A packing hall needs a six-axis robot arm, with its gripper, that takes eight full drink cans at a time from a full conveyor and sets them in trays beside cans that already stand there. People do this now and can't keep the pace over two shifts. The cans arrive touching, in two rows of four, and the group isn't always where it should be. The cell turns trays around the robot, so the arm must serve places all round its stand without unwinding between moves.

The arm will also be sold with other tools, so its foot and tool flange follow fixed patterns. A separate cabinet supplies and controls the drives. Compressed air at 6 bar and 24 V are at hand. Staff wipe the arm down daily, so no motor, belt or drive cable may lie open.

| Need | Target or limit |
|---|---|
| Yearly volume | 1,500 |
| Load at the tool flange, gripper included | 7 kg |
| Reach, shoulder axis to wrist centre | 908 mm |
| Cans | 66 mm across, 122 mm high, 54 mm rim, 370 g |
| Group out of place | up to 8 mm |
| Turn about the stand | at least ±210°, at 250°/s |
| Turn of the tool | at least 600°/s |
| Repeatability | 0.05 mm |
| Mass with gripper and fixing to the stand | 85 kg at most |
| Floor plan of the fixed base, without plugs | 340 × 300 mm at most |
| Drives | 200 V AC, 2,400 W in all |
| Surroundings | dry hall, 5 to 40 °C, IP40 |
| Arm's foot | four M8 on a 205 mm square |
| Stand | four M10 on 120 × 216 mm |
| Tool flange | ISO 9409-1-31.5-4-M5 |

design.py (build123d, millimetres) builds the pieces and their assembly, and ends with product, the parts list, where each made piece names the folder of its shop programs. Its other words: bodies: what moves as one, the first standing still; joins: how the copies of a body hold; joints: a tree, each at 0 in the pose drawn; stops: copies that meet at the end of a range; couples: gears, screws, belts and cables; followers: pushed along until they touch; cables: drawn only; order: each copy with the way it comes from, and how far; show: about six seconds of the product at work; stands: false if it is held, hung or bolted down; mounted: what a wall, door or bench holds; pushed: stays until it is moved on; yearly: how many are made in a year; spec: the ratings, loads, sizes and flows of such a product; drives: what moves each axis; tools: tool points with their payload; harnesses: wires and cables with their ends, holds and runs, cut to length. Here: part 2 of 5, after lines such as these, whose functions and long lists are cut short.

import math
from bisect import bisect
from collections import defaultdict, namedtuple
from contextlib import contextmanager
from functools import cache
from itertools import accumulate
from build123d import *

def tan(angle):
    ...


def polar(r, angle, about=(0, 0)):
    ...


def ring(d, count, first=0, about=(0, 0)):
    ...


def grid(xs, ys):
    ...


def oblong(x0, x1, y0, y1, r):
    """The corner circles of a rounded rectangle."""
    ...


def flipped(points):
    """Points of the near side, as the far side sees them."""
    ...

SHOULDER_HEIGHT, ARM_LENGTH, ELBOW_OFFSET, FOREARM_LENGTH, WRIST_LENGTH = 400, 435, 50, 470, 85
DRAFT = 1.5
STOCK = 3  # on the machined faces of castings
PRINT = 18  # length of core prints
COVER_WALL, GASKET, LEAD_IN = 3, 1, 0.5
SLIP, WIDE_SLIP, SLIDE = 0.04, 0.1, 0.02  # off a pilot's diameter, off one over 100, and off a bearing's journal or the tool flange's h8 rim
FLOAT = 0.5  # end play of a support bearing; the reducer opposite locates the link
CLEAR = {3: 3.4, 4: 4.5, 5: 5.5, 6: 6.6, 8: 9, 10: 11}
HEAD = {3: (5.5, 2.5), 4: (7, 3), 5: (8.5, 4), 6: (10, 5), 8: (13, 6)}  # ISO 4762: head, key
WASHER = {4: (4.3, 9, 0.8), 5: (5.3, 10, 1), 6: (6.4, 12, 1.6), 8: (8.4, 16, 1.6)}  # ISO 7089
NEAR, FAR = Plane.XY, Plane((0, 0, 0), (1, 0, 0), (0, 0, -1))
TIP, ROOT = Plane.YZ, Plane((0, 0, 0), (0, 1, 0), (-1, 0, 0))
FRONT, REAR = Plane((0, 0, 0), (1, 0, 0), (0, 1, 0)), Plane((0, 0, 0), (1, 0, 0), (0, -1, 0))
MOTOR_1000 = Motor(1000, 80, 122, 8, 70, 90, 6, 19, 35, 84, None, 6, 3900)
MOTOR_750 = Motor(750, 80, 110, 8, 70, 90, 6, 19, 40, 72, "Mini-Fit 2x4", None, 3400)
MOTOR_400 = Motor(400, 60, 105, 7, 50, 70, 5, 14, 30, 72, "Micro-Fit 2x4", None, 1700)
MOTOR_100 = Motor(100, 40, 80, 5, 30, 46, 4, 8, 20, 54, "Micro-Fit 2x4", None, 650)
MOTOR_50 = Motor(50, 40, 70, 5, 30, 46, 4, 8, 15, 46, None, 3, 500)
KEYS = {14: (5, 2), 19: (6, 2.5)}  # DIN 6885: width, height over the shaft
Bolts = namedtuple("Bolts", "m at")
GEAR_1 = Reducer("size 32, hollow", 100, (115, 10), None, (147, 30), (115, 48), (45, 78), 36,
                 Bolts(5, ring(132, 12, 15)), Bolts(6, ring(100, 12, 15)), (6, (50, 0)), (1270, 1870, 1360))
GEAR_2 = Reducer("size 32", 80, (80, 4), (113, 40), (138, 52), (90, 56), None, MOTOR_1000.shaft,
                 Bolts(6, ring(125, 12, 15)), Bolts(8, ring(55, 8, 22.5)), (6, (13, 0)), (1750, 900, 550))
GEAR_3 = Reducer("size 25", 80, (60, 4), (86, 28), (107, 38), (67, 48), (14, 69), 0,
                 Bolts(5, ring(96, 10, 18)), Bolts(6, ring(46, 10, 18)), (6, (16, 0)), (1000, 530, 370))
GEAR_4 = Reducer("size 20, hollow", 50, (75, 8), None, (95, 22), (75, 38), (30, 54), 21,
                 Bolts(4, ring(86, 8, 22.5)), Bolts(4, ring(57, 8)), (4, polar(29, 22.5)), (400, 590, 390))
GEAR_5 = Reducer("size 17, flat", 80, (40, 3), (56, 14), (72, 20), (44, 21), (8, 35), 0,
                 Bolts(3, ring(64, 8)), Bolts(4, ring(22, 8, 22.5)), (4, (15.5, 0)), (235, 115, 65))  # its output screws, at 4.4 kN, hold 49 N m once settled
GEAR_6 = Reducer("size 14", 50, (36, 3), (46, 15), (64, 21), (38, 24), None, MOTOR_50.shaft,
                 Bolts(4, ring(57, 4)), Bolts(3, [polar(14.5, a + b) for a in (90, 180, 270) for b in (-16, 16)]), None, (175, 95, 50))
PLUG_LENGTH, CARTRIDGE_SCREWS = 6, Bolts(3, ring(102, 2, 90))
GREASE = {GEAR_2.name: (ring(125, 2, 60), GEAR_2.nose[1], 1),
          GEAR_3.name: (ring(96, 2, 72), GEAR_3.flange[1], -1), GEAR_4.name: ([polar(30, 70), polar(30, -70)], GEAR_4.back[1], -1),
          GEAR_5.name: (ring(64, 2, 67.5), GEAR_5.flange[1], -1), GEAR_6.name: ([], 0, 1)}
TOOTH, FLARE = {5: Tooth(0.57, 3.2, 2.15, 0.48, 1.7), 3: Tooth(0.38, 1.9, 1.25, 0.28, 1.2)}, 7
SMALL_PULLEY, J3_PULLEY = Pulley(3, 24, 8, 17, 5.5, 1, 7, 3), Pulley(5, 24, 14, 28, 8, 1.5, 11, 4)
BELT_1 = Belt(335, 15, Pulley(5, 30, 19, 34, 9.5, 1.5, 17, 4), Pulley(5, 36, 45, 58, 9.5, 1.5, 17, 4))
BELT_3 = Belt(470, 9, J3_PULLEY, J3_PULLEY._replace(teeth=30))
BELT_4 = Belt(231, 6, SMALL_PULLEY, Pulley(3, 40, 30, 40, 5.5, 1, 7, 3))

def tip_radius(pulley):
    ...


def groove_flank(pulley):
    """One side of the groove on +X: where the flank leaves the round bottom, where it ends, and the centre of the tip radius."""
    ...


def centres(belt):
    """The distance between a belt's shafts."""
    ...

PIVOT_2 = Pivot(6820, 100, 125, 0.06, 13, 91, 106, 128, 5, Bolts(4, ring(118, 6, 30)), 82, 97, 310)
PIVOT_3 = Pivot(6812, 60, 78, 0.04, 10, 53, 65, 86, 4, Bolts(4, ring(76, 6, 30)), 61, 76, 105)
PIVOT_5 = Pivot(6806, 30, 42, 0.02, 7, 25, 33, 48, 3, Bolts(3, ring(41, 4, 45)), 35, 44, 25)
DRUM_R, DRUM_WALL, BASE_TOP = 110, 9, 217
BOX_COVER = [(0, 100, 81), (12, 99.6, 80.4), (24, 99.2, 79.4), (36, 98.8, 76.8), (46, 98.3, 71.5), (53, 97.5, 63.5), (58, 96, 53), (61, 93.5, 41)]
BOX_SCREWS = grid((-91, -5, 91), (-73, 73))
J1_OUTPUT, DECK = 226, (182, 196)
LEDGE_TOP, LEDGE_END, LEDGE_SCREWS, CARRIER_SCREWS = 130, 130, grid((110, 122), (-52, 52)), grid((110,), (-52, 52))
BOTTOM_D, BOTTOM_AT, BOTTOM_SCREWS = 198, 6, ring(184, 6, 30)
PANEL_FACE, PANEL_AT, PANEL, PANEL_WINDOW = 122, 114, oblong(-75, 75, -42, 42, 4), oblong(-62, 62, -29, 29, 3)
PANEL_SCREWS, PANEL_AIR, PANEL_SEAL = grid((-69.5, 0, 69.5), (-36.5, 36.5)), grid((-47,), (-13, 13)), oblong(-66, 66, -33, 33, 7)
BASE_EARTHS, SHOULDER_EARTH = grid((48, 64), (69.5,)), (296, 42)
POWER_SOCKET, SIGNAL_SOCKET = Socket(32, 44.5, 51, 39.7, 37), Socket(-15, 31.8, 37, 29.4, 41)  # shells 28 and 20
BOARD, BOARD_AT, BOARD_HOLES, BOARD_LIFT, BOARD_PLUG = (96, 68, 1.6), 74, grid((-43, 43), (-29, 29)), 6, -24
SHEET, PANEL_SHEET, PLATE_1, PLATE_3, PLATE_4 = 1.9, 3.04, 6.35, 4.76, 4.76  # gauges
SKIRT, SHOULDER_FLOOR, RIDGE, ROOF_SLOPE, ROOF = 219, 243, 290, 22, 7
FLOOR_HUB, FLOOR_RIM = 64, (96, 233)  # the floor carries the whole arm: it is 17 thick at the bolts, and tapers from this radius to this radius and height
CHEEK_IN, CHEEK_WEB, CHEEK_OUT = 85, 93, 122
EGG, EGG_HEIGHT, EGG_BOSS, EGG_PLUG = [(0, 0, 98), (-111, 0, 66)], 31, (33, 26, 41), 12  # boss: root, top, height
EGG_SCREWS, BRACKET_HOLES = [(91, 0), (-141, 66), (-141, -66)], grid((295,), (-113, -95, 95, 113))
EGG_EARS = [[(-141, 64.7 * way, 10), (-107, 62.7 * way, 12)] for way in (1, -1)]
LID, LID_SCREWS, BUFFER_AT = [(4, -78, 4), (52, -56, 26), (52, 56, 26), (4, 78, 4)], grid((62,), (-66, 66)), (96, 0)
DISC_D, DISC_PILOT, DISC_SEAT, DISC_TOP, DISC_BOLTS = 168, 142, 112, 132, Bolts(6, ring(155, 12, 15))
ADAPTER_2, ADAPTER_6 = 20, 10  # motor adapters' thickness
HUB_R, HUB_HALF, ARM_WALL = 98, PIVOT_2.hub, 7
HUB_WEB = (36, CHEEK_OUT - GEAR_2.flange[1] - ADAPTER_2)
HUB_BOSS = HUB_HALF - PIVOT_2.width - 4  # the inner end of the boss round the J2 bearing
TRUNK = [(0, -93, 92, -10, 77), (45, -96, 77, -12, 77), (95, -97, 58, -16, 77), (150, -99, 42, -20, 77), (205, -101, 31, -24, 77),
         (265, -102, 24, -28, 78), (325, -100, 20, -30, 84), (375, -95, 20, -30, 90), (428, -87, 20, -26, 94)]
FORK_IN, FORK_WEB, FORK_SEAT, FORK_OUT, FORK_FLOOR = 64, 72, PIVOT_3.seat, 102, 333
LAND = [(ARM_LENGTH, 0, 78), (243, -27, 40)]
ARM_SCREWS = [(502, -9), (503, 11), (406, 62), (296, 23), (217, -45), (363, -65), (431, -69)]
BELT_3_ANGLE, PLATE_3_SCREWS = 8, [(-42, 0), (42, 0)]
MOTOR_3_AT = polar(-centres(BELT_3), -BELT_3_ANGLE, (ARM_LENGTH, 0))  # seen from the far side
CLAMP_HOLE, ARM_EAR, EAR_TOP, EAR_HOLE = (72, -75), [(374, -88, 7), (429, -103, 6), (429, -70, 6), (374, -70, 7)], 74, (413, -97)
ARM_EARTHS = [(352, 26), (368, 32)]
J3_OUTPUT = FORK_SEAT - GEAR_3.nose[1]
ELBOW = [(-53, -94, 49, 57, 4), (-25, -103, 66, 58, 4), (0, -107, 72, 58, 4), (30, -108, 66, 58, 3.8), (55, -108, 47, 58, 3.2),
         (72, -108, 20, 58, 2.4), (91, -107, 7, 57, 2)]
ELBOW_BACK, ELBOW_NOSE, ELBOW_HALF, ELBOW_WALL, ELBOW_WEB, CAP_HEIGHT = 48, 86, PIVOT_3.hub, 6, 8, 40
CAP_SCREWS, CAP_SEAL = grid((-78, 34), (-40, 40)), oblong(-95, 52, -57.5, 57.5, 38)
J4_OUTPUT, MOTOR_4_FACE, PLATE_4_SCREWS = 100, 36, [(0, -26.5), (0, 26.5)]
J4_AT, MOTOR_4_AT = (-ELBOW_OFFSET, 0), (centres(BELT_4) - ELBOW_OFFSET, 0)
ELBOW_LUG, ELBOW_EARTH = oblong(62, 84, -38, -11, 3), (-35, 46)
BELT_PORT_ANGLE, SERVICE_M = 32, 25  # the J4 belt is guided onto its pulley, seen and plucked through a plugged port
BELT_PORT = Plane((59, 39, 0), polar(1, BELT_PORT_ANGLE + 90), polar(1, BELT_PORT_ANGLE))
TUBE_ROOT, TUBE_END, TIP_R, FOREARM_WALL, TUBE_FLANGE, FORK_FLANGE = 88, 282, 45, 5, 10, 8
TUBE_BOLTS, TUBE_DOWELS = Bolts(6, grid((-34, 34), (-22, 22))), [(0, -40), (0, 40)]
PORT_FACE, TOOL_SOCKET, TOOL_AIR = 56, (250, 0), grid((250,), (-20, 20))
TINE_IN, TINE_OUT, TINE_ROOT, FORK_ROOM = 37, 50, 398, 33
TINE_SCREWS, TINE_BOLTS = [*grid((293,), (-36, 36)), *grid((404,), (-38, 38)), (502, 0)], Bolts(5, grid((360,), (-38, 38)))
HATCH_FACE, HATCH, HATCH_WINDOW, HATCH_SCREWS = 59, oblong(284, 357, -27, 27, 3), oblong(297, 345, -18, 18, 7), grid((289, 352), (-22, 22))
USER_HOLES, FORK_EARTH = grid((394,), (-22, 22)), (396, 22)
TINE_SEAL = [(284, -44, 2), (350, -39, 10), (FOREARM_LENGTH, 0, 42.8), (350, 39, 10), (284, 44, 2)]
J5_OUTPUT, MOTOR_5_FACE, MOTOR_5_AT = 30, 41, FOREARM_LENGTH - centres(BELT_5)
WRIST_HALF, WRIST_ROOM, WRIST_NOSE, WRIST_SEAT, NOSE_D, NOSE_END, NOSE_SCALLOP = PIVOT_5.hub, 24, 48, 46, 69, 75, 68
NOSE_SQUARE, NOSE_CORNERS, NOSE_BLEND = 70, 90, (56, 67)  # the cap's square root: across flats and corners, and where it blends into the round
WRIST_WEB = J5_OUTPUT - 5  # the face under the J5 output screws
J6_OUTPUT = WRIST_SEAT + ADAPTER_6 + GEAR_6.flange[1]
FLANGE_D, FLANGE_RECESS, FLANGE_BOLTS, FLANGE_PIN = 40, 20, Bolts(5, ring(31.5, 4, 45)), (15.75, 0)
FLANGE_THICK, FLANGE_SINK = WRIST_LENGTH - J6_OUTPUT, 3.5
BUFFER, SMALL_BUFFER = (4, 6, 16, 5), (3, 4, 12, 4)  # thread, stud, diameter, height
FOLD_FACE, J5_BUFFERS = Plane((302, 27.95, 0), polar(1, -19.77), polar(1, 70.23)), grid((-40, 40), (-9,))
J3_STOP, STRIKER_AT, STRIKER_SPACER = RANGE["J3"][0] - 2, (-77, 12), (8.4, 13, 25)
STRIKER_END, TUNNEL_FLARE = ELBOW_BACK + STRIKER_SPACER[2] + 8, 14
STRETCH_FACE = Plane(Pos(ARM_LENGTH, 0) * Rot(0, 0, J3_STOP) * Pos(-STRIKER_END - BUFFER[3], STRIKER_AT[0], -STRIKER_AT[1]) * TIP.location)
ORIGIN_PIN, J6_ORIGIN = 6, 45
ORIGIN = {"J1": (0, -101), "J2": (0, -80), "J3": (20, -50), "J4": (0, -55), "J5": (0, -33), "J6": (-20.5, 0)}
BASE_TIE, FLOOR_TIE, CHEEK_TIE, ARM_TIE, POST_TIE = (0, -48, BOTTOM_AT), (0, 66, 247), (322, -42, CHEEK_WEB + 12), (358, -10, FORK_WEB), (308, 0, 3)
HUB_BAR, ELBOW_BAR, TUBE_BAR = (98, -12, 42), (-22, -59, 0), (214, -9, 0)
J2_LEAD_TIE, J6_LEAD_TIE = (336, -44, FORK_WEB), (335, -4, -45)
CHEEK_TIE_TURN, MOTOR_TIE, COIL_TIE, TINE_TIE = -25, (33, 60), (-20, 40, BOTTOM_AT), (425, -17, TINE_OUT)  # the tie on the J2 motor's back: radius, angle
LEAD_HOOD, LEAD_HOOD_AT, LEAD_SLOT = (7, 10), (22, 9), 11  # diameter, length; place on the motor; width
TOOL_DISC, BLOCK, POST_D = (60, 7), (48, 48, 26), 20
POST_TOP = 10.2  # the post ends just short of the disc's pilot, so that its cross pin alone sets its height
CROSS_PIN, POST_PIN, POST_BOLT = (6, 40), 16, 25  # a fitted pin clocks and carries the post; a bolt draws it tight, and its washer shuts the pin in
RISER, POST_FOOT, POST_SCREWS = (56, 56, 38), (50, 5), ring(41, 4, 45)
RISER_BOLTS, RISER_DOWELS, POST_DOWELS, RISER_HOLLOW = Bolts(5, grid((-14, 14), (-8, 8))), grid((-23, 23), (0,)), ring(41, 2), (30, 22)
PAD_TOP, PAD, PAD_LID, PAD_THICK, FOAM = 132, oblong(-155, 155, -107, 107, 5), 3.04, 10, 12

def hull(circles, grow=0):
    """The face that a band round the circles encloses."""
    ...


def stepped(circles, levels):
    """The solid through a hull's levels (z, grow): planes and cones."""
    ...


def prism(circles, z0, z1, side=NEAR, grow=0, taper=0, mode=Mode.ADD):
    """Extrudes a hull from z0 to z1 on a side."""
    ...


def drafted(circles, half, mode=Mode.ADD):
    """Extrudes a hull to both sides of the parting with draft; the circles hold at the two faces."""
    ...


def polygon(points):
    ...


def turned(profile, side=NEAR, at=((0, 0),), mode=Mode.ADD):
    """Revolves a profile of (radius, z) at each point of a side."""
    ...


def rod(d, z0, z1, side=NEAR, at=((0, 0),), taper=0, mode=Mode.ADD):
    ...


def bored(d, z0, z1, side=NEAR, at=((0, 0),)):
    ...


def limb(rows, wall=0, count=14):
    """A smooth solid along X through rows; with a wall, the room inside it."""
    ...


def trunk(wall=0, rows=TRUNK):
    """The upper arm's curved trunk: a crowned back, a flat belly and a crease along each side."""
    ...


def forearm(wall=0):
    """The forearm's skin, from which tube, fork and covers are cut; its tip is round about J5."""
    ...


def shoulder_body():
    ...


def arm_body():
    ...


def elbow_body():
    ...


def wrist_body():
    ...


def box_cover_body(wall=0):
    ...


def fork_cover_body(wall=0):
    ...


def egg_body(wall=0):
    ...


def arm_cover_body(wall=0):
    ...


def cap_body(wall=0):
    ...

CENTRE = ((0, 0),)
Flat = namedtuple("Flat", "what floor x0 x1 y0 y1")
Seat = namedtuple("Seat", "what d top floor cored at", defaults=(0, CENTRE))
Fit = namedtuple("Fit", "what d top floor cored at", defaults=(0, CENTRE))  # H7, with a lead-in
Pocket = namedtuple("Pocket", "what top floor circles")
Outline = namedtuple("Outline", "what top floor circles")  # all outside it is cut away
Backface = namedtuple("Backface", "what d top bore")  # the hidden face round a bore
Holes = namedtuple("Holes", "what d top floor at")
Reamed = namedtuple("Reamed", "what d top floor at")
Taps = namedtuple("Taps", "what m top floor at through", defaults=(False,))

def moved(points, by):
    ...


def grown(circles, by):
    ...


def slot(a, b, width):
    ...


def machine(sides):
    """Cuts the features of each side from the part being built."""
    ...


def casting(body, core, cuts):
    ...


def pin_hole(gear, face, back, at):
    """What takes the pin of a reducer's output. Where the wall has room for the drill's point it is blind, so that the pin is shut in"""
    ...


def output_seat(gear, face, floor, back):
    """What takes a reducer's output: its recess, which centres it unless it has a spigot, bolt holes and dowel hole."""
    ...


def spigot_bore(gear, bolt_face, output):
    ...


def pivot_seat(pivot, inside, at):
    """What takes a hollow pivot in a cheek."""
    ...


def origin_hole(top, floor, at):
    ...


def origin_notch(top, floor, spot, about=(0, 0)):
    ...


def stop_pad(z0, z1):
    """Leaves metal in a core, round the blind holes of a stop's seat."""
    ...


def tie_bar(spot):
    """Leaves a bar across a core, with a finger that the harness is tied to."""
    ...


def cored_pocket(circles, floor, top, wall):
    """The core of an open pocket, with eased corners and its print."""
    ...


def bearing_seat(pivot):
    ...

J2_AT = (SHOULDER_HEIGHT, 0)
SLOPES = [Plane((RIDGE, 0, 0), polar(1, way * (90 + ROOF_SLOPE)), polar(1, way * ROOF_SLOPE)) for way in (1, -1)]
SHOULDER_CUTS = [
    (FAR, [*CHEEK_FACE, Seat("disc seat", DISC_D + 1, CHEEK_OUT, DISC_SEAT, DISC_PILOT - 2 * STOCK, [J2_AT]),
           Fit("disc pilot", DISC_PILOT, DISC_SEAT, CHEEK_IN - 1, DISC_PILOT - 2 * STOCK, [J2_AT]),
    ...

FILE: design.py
SHOULDER_JIG = [*((slope, [Taps("lid and buffer", 4, 0, -ROOF - 0.5, [*LID_SCREWS, BUFFER_AT], True)]) for slope in SLOPES),
                (TIP, [Taps("tie mount", 3, FLOOR_TIE[2], FLOOR_TIE[2] - 8, [FLOOR_TIE[:2]])]),
                *((side, [Taps("transport bracket", 6, 84, 72, BRACKET_HOLES)]) for side in (FRONT, REAR)),
                (NEAR, [Taps("tie mount", 3, CHEEK_TIE[2], CHEEK_TIE[2] - 8, [CHEEK_TIE[:2]]), Taps("earth screw", 4, CHEEK_WEB, CHEEK_IN - 0.5, [SHOULDER_EARTH], True)])]


def gable(ridge, half, top):
    """All that lies above the shoulder's roof."""
    eaves = ridge - 150 * tan(ROOF_SLOPE)
    return Solid.extrude(polygon([(x, y, -half) for x, y in ((eaves, -150), (top, -150), (top, 150), (eaves, 150), (ridge, 0))]), (0, 0, 2 * half))


@cache
def shoulder_core():
    """The gap between the cheeks, and the hollows of drum and cheeks"""
    inner, bore = DRUM_R - DRUM_WALL, DISC_PILOT / 2 - STOCK
    with BuildPart() as gap:
        add(gable(RIDGE, CHEEK_IN, 600))
        drafted(oblong(200, SHOULDER_HEIGHT + 120, -DRUM_R - 8, DRUM_R + 8, 10), CHEEK_IN + 1, Mode.INTERSECT)
    with BuildPart() as core:
        with BuildSketch() as drum:
            Polygon((SHOULDER_FLOOR + 2, 0), (RIDGE, 0), (RIDGE, inner), (FLOOR_RIM[1], inner), FLOOR_RIM[::-1], (SHOULDER_FLOOR + 2, FLOOR_HUB), align=None)
            fillet([v for v in drum.vertices() if v.X < RIDGE - 1 and v.Y > 1], 3)
        revolve(axis=Axis.X)
        stop_pad(SKIRT, SKIRT + 21)
        add(gable(RIDGE - ROOF / polar(1, ROOF_SLOPE)[0], 120, 400), mode=Mode.SUBTRACT)
        Box(800, 400, 2 * (CHEEK_IN - 4), mode=Mode.INTERSECT)
        prism(oblong(-58, 58, -77, 77, 50), 250, RIDGE + 10, TIP)
        turned([(0, SKIRT - PRINT - 10), (53, SKIRT - PRINT - 4), (53, J1_OUTPUT - STOCK), (35, J1_OUTPUT - STOCK), (35, 250), (0, 250)], TIP)
        for side in (NEAR, FAR):
            add(side * cored_pocket(moved(EGG, J2_AT), CHEEK_WEB, CHEEK_OUT, 4.5))
            bored(17, CHEEK_WEB - 1, CHEEK_OUT + 2, side, moved(EGG_SCREWS, J2_AT) + grid(BRACKET_HOLES[0][:1], (-73, 73)))
        prism(oblong(246, 278, -24, 24, 8), 60, CHEEK_WEB + 5)
        bored(18, 228, FLOOR_TIE[2], TIP, [FLOOR_TIE[:2]])
        bored(20, CHEEK_WEB - 1, CHEEK_TIE[2], NEAR, [CHEEK_TIE[:2]])
        bored(PIVOT_2.flange + 1, CHEEK_WEB - 1, PIVOT_2.seat + STOCK, NEAR, [J2_AT])
        bored(191, CHEEK_WEB - 1, CHEEK_OUT + 1.5, FAR, [J2_AT])
        rod(PIVOT_2.pilot - 2 * STOCK, 0, CHEEK_OUT, NEAR, [J2_AT])
        turned([(0, 0), (bore, 0), (bore, DISC_SEAT + STOCK), (DISC_D / 2 - STOCK, DISC_SEAT + STOCK), (DISC_D / 2 - STOCK, CHEEK_OUT + 9), (0, CHEEK_OUT + 9)], FAR, [J2_AT])
        add(gap.part)
    return core.part


def make_shoulder():
    return casting(shoulder_body(), shoulder_core(), SHOULDER_CUTS + SHOULDER_JIG)


J3_AT = (ARM_LENGTH, 0)


def by_motor_3(points):
    """Points of the J3 motor's own frame on the arm's far side."""
    return [(*polar(y, 90 - BELT_3_ANGLE, polar(x, -BELT_3_ANGLE, MOTOR_3_AT)), *rest) for x, y, *rest in points]


FORK_FACE = [Flat("cover face", FORK_OUT, 198, 518, -84, 84), Pocket("gate stub", 33, -1, slot((-9.2 - HUB_R, -16), (-9.2 - HUB_R, 16), 20))]
ARM_CUTS = [
    (FAR, [*FORK_FACE, Fit("J2 cartridge bore", GEAR_2.flange[0], HUB_HALF, HUB_WEB[1], 108),
           Taps("J2 reducer", GEAR_2.case_bolts.m, HUB_WEB[1], HUB_WEB[0] - 0.5, GEAR_2.case_bolts.at, True),
           Seat("J3 reducer seat", GEAR_3.flange[0] + 3, FORK_SEAT + STOCK, FORK_SEAT, GEAR_3.nose[0] - 2 * STOCK, [J3_AT]),
           Fit("J3 reducer pilot", GEAR_3.nose[0], FORK_SEAT, FORK_IN - 1, GEAR_3.nose[0] - 2 * STOCK, [J3_AT]),
           Taps("J3 reducer", GEAR_3.case_bolts.m, FORK_SEAT, FORK_IN - 0.5, moved(GEAR_3.case_bolts.at, J3_AT), True),
           Pocket("J3 motor seat", FORK_OUT, FORK_SEAT, by_motor_3(slot((-21, 0), (24, 0), 65))),
           Taps("J3 motor plate", 5, FORK_SEAT, FORK_IN - 0.5, by_motor_3(PLATE_3_SCREWS), True),
           Taps("cover screws", 4, FORK_OUT, FORK_OUT - 10, flipped(ARM_SCREWS))]),
    (NEAR, [*FORK_FACE, bearing_seat(PIVOT_2), *pivot_seat(PIVOT_3, FORK_IN, J3_AT), Taps("cover screws", 4, FORK_OUT, FORK_OUT - 10, ARM_SCREWS)])]
ARM_JIG = [(NEAR, [Taps("tie mount", 3, FORK_WEB, FORK_IN - 0.5, [ARM_TIE[:2], J2_LEAD_TIE[:2]], True), Taps("earth screws", 4, FORK_WEB, FORK_IN - 0.5, ARM_EARTHS, True),
                   Holes("clamp hole", 6, 76, 71.5, [CLAMP_HOLE]), Holes("transport eye", CLEAR[6], EAR_TOP, FORK_IN - 2, [EAR_HOLE]),
                   origin_hole(HUB_HALF, HUB_HALF - 4, [ORIGIN["J2"]]), origin_hole(FORK_WEB, FORK_IN - 1, moved([ORIGIN["J3"]], J3_AT))]),
           (FOLD_FACE, [Taps("J3 buffer", 4, 0, -7, CENTRE)]), (STRETCH_FACE, [Taps("J3 buffer", 4, 0, -11, CENTRE, True)])]


@cache
def arm_core():
    """The hollows of hub, trunk and cheeks, and the fork's gap"""
    inner, half, bore, rim = HUB_R - ARM_WALL - 1, HUB_HALF - ARM_WALL, GEAR_2.flange[0] / 2, PIVOT_2.outside / 2
    with BuildPart() as core:
        turned([(0, -half), (inner - 3, -half), (inner, 3 - half), (inner, half - 3), (inner - 3, half), (0, half)])
        add(trunk(ARM_WALL, [(*row[:4], TRUNK[0][4]) for row in TRUNK[1:7]]))
        bored(2 * (bore + 7), HUB_WEB[0], HUB_HALF, FAR)
        bored(2 * (rim + 7), HUB_BOSS, HUB_HALF)
        turned([(0, 0), (55, 0), (55, HUB_WEB[1] + STOCK), (bore - STOCK, HUB_WEB[1] + STOCK), (bore - STOCK - 1.2, HUB_HALF + PRINT), (0, HUB_HALF + PRINT)], FAR)
        rod(2 * (rim - STOCK), 60, HUB_HALF + PRINT, taper=DRAFT)
        tie_bar(HUB_BAR)
        for way in (1, -1):
            prism(LAND, way * FORK_IN, way * (FORK_WEB + 1), grow=2, mode=Mode.SUBTRACT)
            add(cored_pocket(LAND, way * FORK_WEB, way * FORK_OUT, 6))
            bored(15, way * FORK_IN, way * (FORK_OUT + 2), at=ARM_SCREWS)
        bored(GEAR_3.flange[0] + 1, FORK_IN, FORK_SEAT + STOCK, FAR, [J3_AT])
        bored(PIVOT_3.flange + 1, FORK_IN, FORK_SEAT + STOCK, NEAR, [J3_AT])
        prism(by_motor_3(slot((-26, 0), (18, 0), 73)), FORK_IN + 1, FORK_SEAT + STOCK, FAR, mode=Mode.SUBTRACT)
        prism(by_motor_3(oblong(-34, 34, -31.5, 31.5, 7)), 40, FORK_SEAT + 6, FAR)
        prism([(250, -26, 25), (290, -27, 30)], 40, FORK_SEAT + 6)  # cable window
        rod(GEAR_3.nose[0] - 2 * STOCK, 0, FORK_OUT, FAR, [J3_AT])
        rod(PIVOT_3.pilot - 2 * STOCK, 0, FORK_OUT, NEAR, [J3_AT])
        drafted(oblong(FORK_FLOOR + 1, 530, -118, 96, 8), FORK_IN)
        drafted([(286, 44, 8), (350, 21, 8), (350, 80, 8), (286, 80, 8)], FORK_IN)  # the forearm folds into this
        bored(BUFFER[2] + 2, -6, 0, STRETCH_FACE)
    return core.part


def make_upper_arm():
    return casting(arm_body(), arm_core(), ARM_CUTS + ARM_JIG)


J4_SEAT, MOTOR_4_POSTS = J4_OUTPUT - GEAR_4.flange[1], moved(PLATE_4_SCREWS, MOTOR_4_AT)
ELBOW_CUTS = [
    (ROOT, [Flat("cap face", ELBOW_BACK, -106, 58, -62, 62), Seat("motor posts", 22, 1 - MOTOR_4_FACE, -MOTOR_4_FACE - PLATE_4, 0, MOTOR_4_POSTS),
            Taps("cap and earth screws", 4, ELBOW_BACK, ELBOW_BACK - 10, [*CAP_SCREWS, ELBOW_EARTH]), Taps("J3 striker", 8, ELBOW_BACK, ELBOW_BACK - 16.5, [STRIKER_AT], True)]),
    (TIP, [Flat("nose", ELBOW_NOSE, -112, 16, -62, 62), Seat("reducer seat", GEAR_4.flange[0] + 2, ELBOW_NOSE, J4_SEAT, GEAR_4.back[0] - 2 * STOCK, [J4_AT]),
           Fit("reducer pilot", GEAR_4.back[0], J4_SEAT, J4_SEAT - ELBOW_WEB - 1, GEAR_4.back[0] - 2 * STOCK, [J4_AT]),
           Taps("reducer", GEAR_4.case_bolts.m, J4_SEAT, J4_SEAT - ELBOW_WEB - 0.5, moved(GEAR_4.case_bolts.at, J4_AT), True),
           origin_notch(ELBOW_NOSE, ELBOW_NOSE - 7, ORIGIN["J4"], J4_AT)]),
    (FAR, [Flat("datum face", ELBOW_HALF, -53, 53, -53, 53), Seat("reducer pocket", GEAR_3.nose[0] + 4, ELBOW_HALF, J3_OUTPUT + 3),
           *output_seat(GEAR_3, J3_OUTPUT + 3, J3_OUTPUT, J3_OUTPUT - ELBOW_WEB)]),
    (NEAR, [bearing_seat(PIVOT_3), Seat("bolt face", 60, ELBOW_WEB - J3_OUTPUT + STOCK, ELBOW_WEB - J3_OUTPUT), spigot_bore(GEAR_3, J3_OUTPUT - ELBOW_WEB, J3_OUTPUT),
            origin_hole(ELBOW_HALF - 3, ELBOW_HALF - 11, [ORIGIN["J3"]])]),
    (BELT_PORT, [Seat("service plug face", SERVICE_M + 4, 4, 0), Taps("service plug", SERVICE_M, 0, -7, CENTRE, True)])]
ELBOW_JIG = [(ROOT, [Taps("motor plate", 4, -MOTOR_4_FACE - PLATE_4, -MOTOR_4_FACE - 13, MOTOR_4_POSTS)])]


@cache
def elbow_core():
    """The elbow's hollow"""
    bore, seat = GEAR_4.back[0] / 2 - STOCK, GEAR_4.flange[0] / 2 - 2
    with BuildPart() as core:
        add(limb([(-ELBOW_BACK - 28, -88, 40, 55, 4), *ELBOW[:4], *((x, back, front - 6, *rest) for x, back, front, *rest in ELBOW[4:])], ELBOW_WALL))
        drafted(oblong(-ELBOW_BACK - 22, 200, -200, 200, 5), 70, Mode.INTERSECT)
        split(bisect_by=TIP.offset(J4_SEAT - ELBOW_WEB), keep=Keep.BOTTOM)
        bored(GEAR_3.nose[0] + 15, J3_OUTPUT - ELBOW_WEB + 1, 70, FAR)
        bored(58, J3_OUTPUT - ELBOW_WEB - 2, 70, FAR)
        prism([(0, 0, PIVOT_3.outside / 2 + 6.5), (*ORIGIN["J3"], 7)], ELBOW_HALF - PIVOT_3.width - 4, 70, mode=Mode.SUBTRACT)
        bored(17, ELBOW_BACK - 16, ELBOW_BACK + 2, ROOT, [*CAP_SCREWS, ELBOW_EARTH])
        prism([(*STRIKER_AT, 13), (STRIKER_AT[0] - 18, STRIKER_AT[1], 15)], ELBOW_BACK - 16, ELBOW_BACK + 2, ROOT, mode=Mode.SUBTRACT)
        bored(SERVICE_M + 8, -6, 3, BELT_PORT)
        bored(14, MOTOR_4_FACE, 80, TIP, MOTOR_4_POSTS)
        tie_bar(ELBOW_BAR)
        turned([(0, 60), (bore, 60), (bore, J4_SEAT + STOCK), (seat, J4_SEAT + STOCK), (seat, ELBOW_NOSE + PRINT), (0, ELBOW_NOSE + PRINT + 5)], TIP, [J4_AT])
        rod(PIVOT_3.outside - 2 * STOCK, 40, ELBOW_HALF + PRINT, taper=DRAFT)
    return core.part


def make_elbow():
    return casting(elbow_body(), elbow_core(), ELBOW_CUTS + ELBOW_JIG)


TUBE_CUTS = [
    (TIP, [Flat("fork face", TUBE_END, -58, 58, -68, 68), Taps("fork bolts", TUBE_BOLTS.m, TUBE_END, TUBE_END - 12.5, TUBE_BOLTS.at, True),
           Reamed("dowels", 5, TUBE_END, TUBE_END - 6.2, TUBE_DOWELS)]),
    (ROOT, [Flat("root", -TUBE_ROOT, -58, 58, -58, 58), Seat("relief", GEAR_4.flange[0] + 4, -TUBE_ROOT, 3 - J4_OUTPUT, 42),
            *output_seat(GEAR_4, 3 - J4_OUTPUT, -J4_OUTPUT, -J4_OUTPUT - TUBE_FLANGE), Seat("cable bore", 48, -J4_OUTPUT, -J4_OUTPUT - TUBE_FLANGE - 4, 42),
            Backface("bolt face", 68, -J4_OUTPUT - TUBE_FLANGE, 48), origin_notch(-TUBE_ROOT, -TUBE_ROOT - 7, *flipped([ORIGIN["J4"]]))]),
    (FAR, [Pocket("port face", 65, PORT_FACE, slot(*TOOL_AIR, 24)), Taps("tool socket", 12, PORT_FACE, PORT_FACE - 8.5, [TOOL_SOCKET], True),
           Taps("air unions", 10, PORT_FACE, PORT_FACE - 8.5, TOOL_AIR, True)])]


def forearm_between(x0, x1, half, wall=0):
    with BuildPart() as body:
        add(forearm(wall))
        drafted(oblong(x0, x1, -90, 90, 5), half, Mode.INTERSECT)
    return body.part


def tube_body():
    return forearm_between(TUBE_ROOT - 1.5, TUBE_END + 1.5, 80)


def tube_core():
    """The tube's hollow"""
    inside = J4_OUTPUT + TUBE_FLANGE
    with BuildPart() as core:
        add(forearm(FOREARM_WALL))
        prism(oblong(inside - 1, TUBE_END - 12, -90, 90, 5), -80, 80, mode=Mode.INTERSECT)
        bored(66, inside - 5, inside + 2, TIP)
        prism(oblong(TOOL_SOCKET[0] - 17, TUBE_END, -50, 50, 5), PORT_FACE - 8, 80, FAR, mode=Mode.SUBTRACT)
        turned([(0, TUBE_ROOT - PRINT - 9), (46, TUBE_ROOT - PRINT - 4), (46, J4_OUTPUT - 5), (21, J4_OUTPUT - 5), (21, 150), (33, 240),
                (33, TUBE_END + PRINT + 4), (0, TUBE_END + PRINT + 8)], TIP)
        tie_bar(TUBE_BAR)
    return core.part


def make_forearm_tube():
    return casting(tube_body(), tube_core(), TUBE_CUTS)


J5_AT, J5_SEAT = (FOREARM_LENGTH, 0), J5_OUTPUT + GEAR_5.nose[1]
TINE_FACE = [Flat("cover face", TINE_OUT, TUBE_END - 6, 520, -56, 56), Taps("clamp bolts", TINE_BOLTS.m, TINE_OUT, TINE_OUT - 12.5, TINE_BOLTS.at)]
FORK_CUTS = [
    (NEAR, [*TINE_FACE, *pivot_seat(PIVOT_5, TINE_IN, J5_AT), Taps("cover screws", 3, TINE_OUT, TINE_OUT - 8, TINE_SCREWS),
            Taps("tie mount", 3, TINE_OUT, TINE_OUT - 8, [TINE_TIE[:2]]),
            Taps("earth screw", 4, TINE_OUT, TINE_OUT - 8.5, [FORK_EARTH]), origin_hole(TINE_OUT, TINE_IN - 2, moved([ORIGIN["J5"]], J5_AT))]),
    (FAR, [*TINE_FACE, Seat("reducer seat", GEAR_5.flange[0] + 1, TINE_OUT, J5_SEAT, GEAR_5.nose[0] - 2 * STOCK, [J5_AT]),
           Fit("reducer pilot", GEAR_5.nose[0], J5_SEAT, TINE_IN - 1, GEAR_5.nose[0] - 2 * STOCK, [J5_AT]),
           Taps("reducer", GEAR_5.case_bolts.m, J5_SEAT, TINE_IN - 0.5, moved(GEAR_5.case_bolts.at, J5_AT), True),
           Pocket("motor seat", TINE_OUT, MOTOR_5_FACE, oblong(MOTOR_5_AT - 25, MOTOR_5_AT + 25, -33, 33, 7)),
           Taps("motor plate", 4, MOTOR_5_FACE, FORK_ROOM - 0.5, moved(PLATE_4_SCREWS, (MOTOR_5_AT, 0)), True),
           Taps("cover screws", 3, TINE_OUT, TINE_OUT - 8, TINE_SCREWS[:-1])]),
    (ROOT, [Flat("tube face", -TUBE_END, -58, 66, -56, 56), Seat("cable bore", 60, -TUBE_END, -TUBE_END - FORK_FLANGE - 3, 54),
            Holes("tube bolts", CLEAR[TUBE_BOLTS.m], -TUBE_END, -TUBE_END - FORK_FLANGE - 3, TUBE_BOLTS.at),
            Backface("bolt face", 92, -TUBE_END - FORK_FLANGE, 60), Reamed("dowels", 5, -TUBE_END, -TUBE_END - 4.3, TUBE_DOWELS)]),
    (FRONT, [Flat("hatch face", HATCH_FACE, TUBE_END, 360, -30, 30), Pocket("hatch", HATCH_FACE, 44, HATCH_WINDOW), Taps("hatch screws", 3, HATCH_FACE, HATCH_FACE - 7.5, HATCH_SCREWS)])]
FORK_JIG = [(NEAR, [Taps("tie mount", 3, POST_TIE[2], POST_TIE[2] - 8, [POST_TIE[:2]])]), (REAR, [Taps("user's brackets", 3, 51, 45, USER_HOLES)]),
            (FRONT, [Taps("tie mount", 3, J6_LEAD_TIE[2], J6_LEAD_TIE[2] - 4, [J6_LEAD_TIE[:2]])]),
            (TIP, [Taps("driver access", 12, TINE_ROOT + 1, TINE_ROOT - 8, TUBE_BOLTS.at, True), Taps("J5 buffers", 3, TINE_ROOT + 1, TINE_ROOT - 8, J5_BUFFERS, True)])]


def fork_body():
    with BuildPart() as body:
        add(forearm_between(TUBE_END - 1.5, 600, TINE_OUT + 2))
        drafted(oblong(TUBE_END - 1.5, 358, 40, HATCH_FACE + 2, 2), 28)
    return body.part

def fork_core():
    """The fork's hollow, windows and gap"""
    end = TINE_OUT + PRINT
    with BuildPart() as core:
        prism(oblong(-45, 45, -FORK_ROOM, FORK_ROOM, 8), TUBE_END + FORK_FLANGE + 2, TINE_ROOT - 7, TIP)
        turned([(0, TUBE_END - PRINT - 7), (27, TUBE_END - PRINT - 4), (27, 295), (0, 295)], TIP)
        prism(oblong(297, 388, -30, 30, 10), 25, end, taper=DRAFT)
        prism(oblong(MOTOR_5_AT - 24, MOTOR_5_AT + 24, -22, 22, 5), 25, end, FAR, taper=DRAFT)
        bored(13, -40, POST_TIE[2], at=[POST_TIE[:2]])
    with BuildPart() as gap:
        drafted(oblong(TINE_ROOT + 1, FOREARM_LENGTH + TIP_R + PRINT, -70, 70, 5), TINE_IN)
        rod(GEAR_5.nose[0] - 5, 30, end, FAR, [J5_AT], DRAFT)
        rod(PIVOT_5.pilot - 5, 30, end, NEAR, [J5_AT], DRAFT)
    return Compound([core.part.solid(), gap.part.solid()])


def make_forearm_fork():
    return casting(fork_body(), fork_core(), FORK_CUTS + FORK_JIG)


WRIST_CUTS = [
    (TIP, [Flat("nose", WRIST_NOSE, -42, 52, -38, 38), Fit("adapter pilot", GEAR_6.flange[0], WRIST_NOSE, WRIST_SEAT, 36),
           Pocket("motor opening", WRIST_SEAT, 26, oblong(-21, 21, -21, 21, 5)),
           *(Pocket("lead slot", top, top - 17, slot((-LEAD_HOOD_AT[1], 12), (-LEAD_HOOD_AT[1], LEAD_HOOD_AT[0]), LEAD_SLOT)) for top in (WRIST_SEAT, WRIST_SEAT - 17)),
           Taps("J6 cartridge", GEAR_6.case_bolts.m, WRIST_SEAT, WRIST_SEAT - 9.5, GEAR_6.case_bolts.at)]),
    (FAR, [Flat("datum face", WRIST_HALF, -46, 52, -48, 48), Seat("reducer pocket", GEAR_5.nose[0] + 2, WRIST_HALF, J5_OUTPUT + 2.5),
           *output_seat(GEAR_5, J5_OUTPUT + 2.5, J5_OUTPUT, WRIST_WEB)]),
    (NEAR, [Flat("hub", WRIST_HALF, -46, 52, -48, 48), bearing_seat(PIVOT_5), Seat("bolt face", 36.5, 2 - WRIST_ROOM, -WRIST_WEB), spigot_bore(GEAR_5, WRIST_WEB, J5_OUTPUT),
            origin_hole(WRIST_HALF, WRIST_HALF - 6, [ORIGIN["J5"]])])]


def wrist_core():
    """The wrist's hollow"""
    with BuildPart() as core:
        add(stepped([(0, 0, 35), (40, -22, 6), (40, 32, 6)], [(2 - WRIST_ROOM, -1.5), (3.5 - WRIST_ROOM, 0), (WRIST_ROOM - 2, 0), (WRIST_ROOM, -2)]))
        split(bisect_by=TIP.offset(29), keep=Keep.BOTTOM)
        drafted(oblong(20, WRIST_NOSE + PRINT, -18, 18, 2), 18)
        rod(PIVOT_5.outside - 4, 20, WRIST_HALF + PRINT, taper=DRAFT)
    return core.part


def make_wrist():
    return casting(wrist_body(), wrist_core(), WRIST_CUTS)


# ================================================================ moulded covers and their gaskets
LIMITER = {4: (4.3, 7, GASKET + COVER_WALL), 5: (5.3, 8, GASKET + COVER_WALL)}  # steel sleeves, so that a clip's post bears on the casting
EGG_BOLTS, ARM_BOLTS = Bolts(4, EGG_SCREWS[:1]), Bolts(4, ARM_SCREWS[:1])


def moulding(body, screws, m, wall=COVER_WALL, scallop=0, sleeved=None, tunnel=None):
    """A cover's outside and the room under it. Each screw has a well, and a foot or a sleeve that limits the gasket's squeeze; scallop opens the wells sideways."""
    r = HEAD[m][0] / 2 + 0.6

    def wells(grow, z):
        if scallop:
            for x, y in screws:
                prism(slot((x, y), (x, y + math.copysign(scallop, y)), 2 * (r + grow)), z, 70, taper=-1, mode=Mode.SUBTRACT)
        else:
            rod(2 * (r + grow), z, 70, at=screws, taper=-1, mode=Mode.SUBTRACT)
        if sleeved:
            rod(WASHER[sleeved.m][1] + 0.6 + 2 * grow, z, 70, at=sleeved.at, taper=-1, mode=Mode.SUBTRACT)
        if tunnel:
            rod(tunnel[0] + 2 * grow, -1, 70, at=[tunnel[1]], taper=-TUNNEL_FLARE, mode=Mode.SUBTRACT)

    with BuildPart() as outside:
        add(body(0))
        wells(0, COVER_WALL)
        rod(HEAD[m][0], 0, -GASKET, at=screws, taper=2)
        bored(CLEAR[m], -GASKET - 1, COVER_WALL + 1, at=screws)
        if sleeved:
            bored(LIMITER[sleeved.m][1] + 0.2, -1, COVER_WALL + 1, at=sleeved.at)
    with BuildPart() as room:
        add(body(wall))
        wells(2.4, -1)
    return outside.part, room.part


def shell(outside, room):
    with BuildPart() as piece:
        add(outside)
        add(room, mode=Mode.SUBTRACT)
    return piece.part


def base_cover_moulding():
    return moulding(box_cover_body, BOX_SCREWS, 4, scallop=20)


def shoulder_cover_moulding():
    return moulding(egg_body, EGG_SCREWS[1:], 4, sleeved=EGG_BOLTS)


@cache
def arm_cover_moulding():
    return moulding(arm_cover_body, ARM_SCREWS[1:], 4, sleeved=ARM_BOLTS)


def elbow_cap_moulding():
    return moulding(cap_body, CAP_SCREWS, 4, tunnel=(STRIKER_SPACER[1] + 1, STRIKER_AT))


def fork_cover_moulding():
    return moulding(fork_cover_body, TINE_SCREWS, 3, 2.5, sleeved=TINE_BOLTS)


def make_base_cover():
    return shell(*base_cover_moulding())


def make_shoulder_cover():
    return shell(*shoulder_cover_moulding())


@cache
def make_near_arm_cover():
    return shell(*arm_cover_moulding())


def make_far_arm_cover():
    with BuildPart() as piece:
        add(make_near_arm_cover())
        mirror(about=Plane.XZ, mode=Mode.REPLACE)
    return piece.part


def make_elbow_cap():
    return shell(*elbow_cap_moulding())


def make_fork_cover():
    return shell(*fork_cover_moulding())


SPONGE = 1.5  # squeezed to GASKET


def gasket(outline, screws, m, width=5, ears=(), others=()):
    groups = [Bolts(m, screws), *others]
    with BuildSketch() as opening:
        add(hull(outline, -width))
        for bolts in groups:
            with Locations(bolts.at):
                Circle(CLEAR[bolts.m] / 2 + max(6, 1.2 * bolts.m), mode=Mode.SUBTRACT)
    with BuildPart() as piece:
        with BuildSketch():
            add([hull(circles, -0.6) for circles in (outline, *ears)])
            add(opening.sketch, mode=Mode.SUBTRACT)
            for bolts in groups:
                with Locations(bolts.at):
                    Circle(HEAD[bolts.m][0] / 2 + 0.3, mode=Mode.SUBTRACT)
        extrude(amount=SPONGE)
    return piece.part


def make_base_gasket():
    _, x, y = BOX_COVER[0]
    return gasket(oblong(-x, x, -y, y, 6), BOX_SCREWS, 4)


def make_panel_gasket():
    return sheet(Blank(SPONGE, grown(PANEL_SEAL, -0.3), [PANEL_WINDOW], []))


def make_shoulder_gasket():
    return gasket(EGG, EGG_SCREWS, 4, ears=EGG_EARS)


def make_arm_gasket():
    return gasket(LAND, ARM_SCREWS, 4, 6)


def make_elbow_gasket():
    return gasket(CAP_SEAL, CAP_SCREWS, 4, others=[Bolts(8, [STRIKER_AT])])


def make_fork_gasket():
    return gasket(TINE_SEAL, TINE_SCREWS, 3, 4.5, others=[TINE_BOLTS])


# ================================================================ turned pieces
Turning = namedtuple("Turning", "profile cuts")  # the profile runs anticlockwise in (radius, z)
TOP, UNDER = NEAR, FAR


def broken(profile, size=LEAD_IN):
    """A profile with a chamfer on each square outside corner."""
    out = []
    for before, corner, after in zip(profile[-1:] + profile, profile, profile[1:] + profile):
        a, b = (Vector(*corner) - before).normalized(), (Vector(*after) - corner).normalized()
        square = corner[0] > 0 and a.cross(b).Z > 0.99
        out += [tuple(Vector(*corner) + way * size)[:2] for way in (-a, b)] if square else [corner]
    return out


def turning(plan):
    with BuildPart() as piece:
        with BuildSketch(Plane.XZ):
            Polygon(*plan.profile, align=None)
        revolve(axis=Axis.Z)
        machine(plan.cuts)
    return piece.part


def bolt_holes(bolts, top, floor):
    return Holes("bolt holes", CLEAR[bolts.m], top, floor - 0.5, bolts.at)


def motor_bolts(motor):
    return Bolts(motor.m, ring(motor.circle, 4, 45))


LINER_WALL, LINER_FLANGE, LINER_SEAT, LINER_BOLTS = 2, 7, 3, Bolts(3, ring(118, 3))


def pivot_plan(p):
    """A hollow pivot"""
    shoulder, pilot = p.hub + FLOAT - p.seat, (p.pilot - (SLIP if p.pilot < 100 else WIDE_SLIP)) / 2
    end, journal = p.hub - p.seat - p.width, (p.journal - SLIDE) / 2
    profile = [(p.bore / 2, end), (journal, end), (journal, shoulder), (pilot, shoulder), (pilot, 0), (p.flange / 2, 0),
               (p.flange / 2, p.thick), (p.bore / 2 + 2, p.thick), (p.bore / 2, p.thick - 2)]
    liner = [Taps("liner", LINER_BOLTS.m, p.thick, -0.5, LINER_BOLTS.at, True)] if p is PIVOT_2 else []
    return Turning(broken(profile), [(TOP, [bolt_holes(p.bolts, p.thick, 0), *liner])])


def make_j2_pivot():
    return turning(pivot_plan(PIVOT_2))


def make_j3_pivot():
    return turning(pivot_plan(PIVOT_3))


def make_j5_pivot():
    return turning(pivot_plan(PIVOT_5))


def liner_plan():
    """Flared at both ends, it keeps the harness off the J2 pivot's bore, edges and screws; z = 0 lies on the pivot's flange"""
    p, top = PIVOT_2, LINER_FLANGE
    outer, bore, rim, end = p.bore / 2 - 0.2, p.bore / 2 - 0.2 - LINER_WALL, p.flange / 2 + 3, p.hub - p.width - p.seat - p.thick - 1
    profile = [(outer - 0.6, end), (outer, end), (outer, 0), (rim, 0), (rim, top - 3), (rim - 1, top - 1), (rim - 3, top),
               (bore + 6, top), (bore + 3, top - 0.8), (bore + 0.8, top - 3), (bore, top - 6), (bore, end + 4)]
    return Turning(profile, [(TOP, [Seat("counterbores", 6.5, top, LINER_SEAT, 0, LINER_BOLTS.at), bolt_holes(LINER_BOLTS, LINER_SEAT, 0),
                                    Holes("room for the pivot's screws", 8, top, -0.5, p.bolts.at)])])


def make_j2_liner():
    return turning(liner_plan())


SLEEVE_FLANGE = 4


def sleeve_bolts(gear):
    return Bolts(3, ring(gear.bore + 16, 3, 60))


def sleeve_plan(gear):
    """The liner that keeps the harness off a hollow input shaft"""
    outer, flange, end = gear.bore / 2 - 0.5, gear.bore / 2 + 12.5, -gear.shaft[1] - 4
    profile = [(outer - 1.75, end), (outer, end), (outer, 0), (flange, 0), (flange, SLEEVE_FLANGE), (outer + 0.2, SLEEVE_FLANGE), (outer - 1.75, SLEEVE_FLANGE - 2)]
    return Turning(broken(profile), [(TOP, [bolt_holes(sleeve_bolts(gear), SLEEVE_FLANGE, 0)])])


def make_j1_sleeve():
    return turning(sleeve_plan(GEAR_1))


def make_j4_sleeve():
    return turning(sleeve_plan(GEAR_4))


def disc_plan():
    """The dished disc from the J2 output to the far cheek"""
    out, pocket, pilot, hat = GEAR_2.output[0] / 2, GEAR_2.nose[0] / 2 + 2, (DISC_PILOT - WIDE_SLIP) / 2, 71
    profile = [(0, CHEEK_OUT), (out, CHEEK_OUT), (out, CHEEK_OUT - 3), (pocket, CHEEK_OUT - 3), (pocket, DISC_SEAT - 4), (pilot, DISC_SEAT - 4), (pilot, DISC_SEAT),
               (DISC_D / 2, DISC_SEAT), (DISC_D / 2, CHEEK_OUT), (hat, CHEEK_OUT), (hat, DISC_TOP), (0, DISC_TOP)]
    profile = [(max(r, 8), z) for r, z in profile]
    return Turning(broken(profile), [(UNDER, [bolt_holes(GEAR_2.output_bolts, -CHEEK_OUT, -DISC_TOP), bolt_holes(DISC_BOLTS, -DISC_SEAT, -CHEEK_OUT),
                                              pin_hole(GEAR_2, -CHEEK_OUT, -DISC_TOP, [GEAR_2.dowel[1]]),
                                              Holes("grease ports", 10, 4 - DISC_SEAT, -DISC_TOP - 0.5, flipped(GREASE[GEAR_2.name][0]))]),
                                     (TOP, [Taps("grease plugs", 12, DISC_TOP, DISC_TOP - PLUG_LENGTH - 2, GREASE[GEAR_2.name][0])])])


def make_output_disc():
    return turning(disc_plan())


def adapter_plan(gear, motor, thick, cord=0):
    """The plate between a motor and the reducer on its axis, with a recess for an O-ring"""
    bore, rim, spigot, deep = motor.pilot / 2, (gear.flange[0] - (WIDE_SLIP if cord else SLIP)) / 2, gear.back[0] / 2, gear.back[1] - gear.flange[1]
    mouth = [(spigot + 1.35 * cord, thick), (spigot + 1.35 * cord, thick - 0.8 * cord), (spigot, thick - 0.8 * cord)] if cord else [(spigot, thick)]
    profile = [(bore, 0), (rim, 0), (rim, thick), *mouth, (spigot, thick - deep), (bore, thick - deep)]
    taps = Taps("motor", motor.m, 0, -9.5 if cord else -thick - 0.5, motor_bolts(motor).at, not cord)
    return Turning(broken(profile), [(UNDER, [bolt_holes(gear.case_bolts, 0, -thick), taps] + [bolt_holes(CARTRIDGE_SCREWS, 0, -thick)] * bool(cord))])


J2_ADAPTER, J6_ADAPTER = adapter_plan(GEAR_2, MOTOR_1000, ADAPTER_2, 2), adapter_plan(GEAR_6, MOTOR_50, ADAPTER_6)


def make_j2_adapter():
    return turning(J2_ADAPTER)


def make_j6_adapter():
    return turning(J6_ADAPTER)


def nose_plan():
    skirt, bore, seat, low = GEAR_6.flange[0] / 2 + 0.1, GEAR_6.nose[0] / 2 + 0.05, J6_OUTPUT - GEAR_6.nose[1], WRIST_NOSE + 0.4
    profile = [(skirt, low), (NOSE_CORNERS / 2, low), (NOSE_CORNERS / 2, NOSE_BLEND[0]), (NOSE_D / 2, NOSE_BLEND[1]), (NOSE_D / 2, NOSE_END - 2),
               (NOSE_D / 2 - 2, NOSE_END), (bore, NOSE_END), (bore, seat), (skirt, seat)]
    scallops = [Pocket("screw scallop", NOSE_END, NOSE_SCALLOP, slot((x, y), (1.4 * x, 1.4 * y), 7.8)) for x, y in GEAR_6.case_bolts.at]
    gauge = Pocket("origin slot", NOSE_END, NOSE_END - 3, slot(polar(bore - 2, 180 + J6_ORIGIN), polar(NOSE_D / 2 + 1, 180 + J6_ORIGIN), ORIGIN_PIN))
    return Turning(broken(profile), [(TOP, [*scallops, gauge, bolt_holes(GEAR_6.case_bolts, NOSE_SCALLOP, seat)]),
                                     (UNDER, [Outline("flats", -low, -NOSE_BLEND[1], centred((NOSE_SQUARE, NOSE_SQUARE), 2))])])


def make_nose_cap():
    return turning(nose_plan())


def flange_plan():
    """The tool flange to ISO 9409-1-31.5-4-M5."""
    t, rim, spigot, screws = FLANGE_THICK, (FLANGE_D - SLIDE) / 2, (FLANGE_RECESS - SLIP) / 2, GEAR_6.output_bolts
    profile = [(6, -2), (spigot, -2), (spigot, 0), (rim, 0), (rim, t), (FLANGE_RECESS / 2, t), (FLANGE_RECESS / 2, t - 4), (6, t - 4)]
    return Turning(broken(profile), [(TOP, [Seat("counterbores", 6, t, t - FLANGE_SINK, 0, screws.at), bolt_holes(screws, t - FLANGE_SINK, 0),
                                            Taps("tool bolts", FLANGE_BOLTS.m, t, -0.5, FLANGE_BOLTS.at, True), Reamed("tool pin", 5, t, -1, [FLANGE_PIN]),
                                            origin_notch(t, t - 4, ORIGIN["J6"])])])


def make_tool_flange():
    return turning(flange_plan())


def tool_disc_plan():
    (d, t), pilot = TOOL_DISC, (FLANGE_RECESS - SLIP) / 2
    profile = [(0, -t - 3), (pilot, -t - 3), (pilot, -t), (d / 2, -t), (d / 2, 0), (pilot, 0), (pilot, 3), (0, 3)]
    return Turning(broken(profile), [(TOP, [bolt_holes(FLANGE_BOLTS, 0, -t), Reamed("tool pin", 5, 0, -t - 1, [FLANGE_PIN])])])


def make_tool_disc():
    return turning(tool_disc_plan())


RISER_TOP = PAD_TOP - RISER[2]


def post_plan():
    r, foot, top = (POST_D - SLIP) / 2, POST_FOOT[0] / 2, POST_FOOT[1] - RISER_TOP
    profile = [(0, -RISER_TOP), (foot, -RISER_TOP), (foot, top), (16, top), (r, top + 11), (r, -POST_TOP), (0, -POST_TOP)]
    return Turning(broken(profile), [(UNDER, [bolt_holes(Bolts(4, POST_SCREWS), RISER_TOP, -top), Reamed("dowels", 4, RISER_TOP, -top - 1, POST_DOWELS)]),
                                     (FRONT, [Taps("cross bolt", 6, POST_D / 2, -POST_D / 2 - 0.5, [(0, POST_BOLT)], True),
                                              Reamed("cross pin", CROSS_PIN[0], POST_D / 2, -POST_D / 2 - 1, [(0, POST_PIN)])])])


def make_post():
    return turning(post_plan())


def set_screw_sides(p):
    return [Plane((0, 0, p.hub_length / 2), (0, 0, 1), way) for way in ((0, 1, 0), (1, 0, 0))[:1 if p.bore in KEYS else 2]]


def pulley_plan(p):
    """A pulley's blank, with the holes for its set screws"""
    rim, top = tip_radius(p) + 2.5, p.hub_length + p.flange + p.width
    rim = max(rim, p.hub / 2 + 1.5)
    profile = [(p.bore / 2, 0), (p.hub / 2, 0), (p.hub / 2, p.hub_length), (rim, p.hub_length), (rim, top), (p.bore / 2, top)]
    return Turning(broken(profile, 0.3), [(side, [Taps("set screw", p.m, p.hub / 2, p.bore / 2 - 1, CENTRE, True)]) for side in set_screw_sides(p)])


def toothed(p):
    """A pulley's section: round grooves with flared flanks, and teeth with rounded edges."""
    tooth, r, (root, top, centre) = TOOTH[p.pitch], tip_radius(p), groove_flank(p)
    land = centre.normalized() * r
    side = [root, top, centre + ((top + land) / 2 - centre).normalized() * tooth.edge, land]
    points = [*(Vector(v.X, -v.Y) for v in reversed(side)), Vector(r - tooth.depth, 0), *side, Vector(polar(r, 180 / p.teeth))]
    points.append(points[0].rotate(Axis.Z, 360 / p.teeth))
    edges = []
    for k in range(p.teeth):
        spots = [v.rotate(Axis.Z, 360 * k / p.teeth) for v in points]
        for a, b in ((0, 2), (2, 3), (3, 5), (5, 6), (6, 8), (8, 10)):
            edges.append((Edge.make_line if b - a == 1 else Edge.make_three_point_arc)(*spots[a:b + 1]))
    return Face(Wire(edges))


def pulley(p):
    with BuildPart() as piece:
        add(turning(pulley_plan(p)))
        with BuildSketch(Plane.XY.offset(p.hub_length + p.flange)):
            Circle(tip_radius(p) + 5)
            add(toothed(p), mode=Mode.SUBTRACT)
        extrude(amount=p.width, mode=Mode.SUBTRACT)
        if p.bore in KEYS:
            Box(p.bore / 2 + KEYS[p.bore][1] + 0.3, KEYS[p.bore][0], 80, align=(Align.MIN, Align.CENTER, Align.CENTER), mode=Mode.SUBTRACT)
    return piece.part


def make_j1_motor_pulley():
    return pulley(BELT_1.driver)


def make_j1_hollow_pulley():
    return pulley(BELT_1.driven)


def make_j3_pulley():
    return pulley(J3_PULLEY)


def make_j3_input_pulley():
    return pulley(BELT_3.driven)


def make_j4_hollow_pulley():
    return pulley(BELT_4.driven)


def make_small_pulley():
    return pulley(SMALL_PULLEY)


# ================================================================ sheet pieces
Blank = namedtuple("Blank", "thick outline openings taps")  # outline and openings: one circle, or the hull of several


def round_holes(d, points):
    return [[(x, y, d / 2)] for x, y in points]


def motor_plate(motor, thick, outline, m, screws):
    """A plate whose slots let the motor slide to tension its belt."""
    slots = [slot((x - 1.5, y), (x + 1.5, y), CLEAR[m]) for x, y in screws]
    return Blank(thick, outline, [*round_holes(motor.pilot + 0.5, CENTRE), *slots], [motor_bolts(motor)])


def socket_screws(socket):
    return grid((-socket.holes / 2, socket.holes / 2), (-socket.holes / 2, socket.holes / 2))


J1_MOTOR_AT = (centres(BELT_1), 0)
J1_PLATE = motor_plate(MOTOR_750, PLATE_1, [(-33, -33, 8), (24, -55, 6), (40, -55, 6), (40, 55, 6), (24, 55, 6), (-33, 33, 8)], 5, moved(LEDGE_SCREWS, (-J1_MOTOR_AT[0], 0)))
J3_PLATE = motor_plate(MOTOR_400, PLATE_3, [(-43, 0, 8), (-24, -24, 7), (24, -24, 7), (43, 0, 8), (24, 24, 7), (-24, 24, 7)], 5, PLATE_3_SCREWS)
SMALL_PLATE = motor_plate(MOTOR_100, PLATE_4, oblong(-21, 21, -32, 32, 9), 4, PLATE_4_SCREWS)
BOTTOM_PLATE = Blank(PANEL_SHEET, [(0, 0, BOTTOM_D / 2)], round_holes(CLEAR[4], BOTTOM_SCREWS), [Bolts(3, [BASE_TIE[:2], COIL_TIE[:2]])])
CONNECTOR_PLATE = Blank(PANEL_SHEET, PANEL, [*round_holes(CLEAR[4], PANEL_SCREWS), *round_holes(10.3, PANEL_AIR), *([(s.at, 0, s.shell / 2 + 0.4)] for s in (POWER_SOCKET, SIGNAL_SOCKET))],
                        [Bolts(3, moved(socket_screws(s), (s.at, 0))) for s in (POWER_SOCKET, SIGNAL_SOCKET)])
BOARD_CARRIER = Blank(SHEET, [(29, -31, 6), (104, -54, 6), (119, -54, 6), (119, 54, 6), (104, 54, 6), (29, 31, 6)],
                      [*round_holes(CLEAR[4], CARRIER_SCREWS), *round_holes(4.2, moved(BOARD_HOLES, (BOARD_AT, 0)))], [])
ROOF_LID = Blank(SHEET, LID, round_holes(CLEAR[4], LID_SCREWS), [])
FORK_HATCH = Blank(SHEET, HATCH, round_holes(CLEAR[3], HATCH_SCREWS), [])


def outline(circles):
    return hull(circles) if len(circles) > 1 else Pos(*circles[0][:2]) * Face(Wire.make_circle(circles[0][2]))


def sheet(blank):
    with BuildPart() as piece:
        with BuildSketch():
            add(outline(blank.outline))
            add([outline(o) for o in blank.openings + [h for t in blank.taps for h in round_holes(t.m, t.at)]], mode=Mode.SUBTRACT)
        extrude(amount=blank.thick)
    return piece.part


def make_j1_motor_plate():
    return sheet(J1_PLATE)


def make_j3_motor_plate():
    return sheet(J3_PLATE)


def make_small_motor_plate():
    return sheet(SMALL_PLATE)


def make_bottom_plate():
    return sheet(BOTTOM_PLATE)


def make_connector_plate():
    return sheet(CONNECTOR_PLATE)
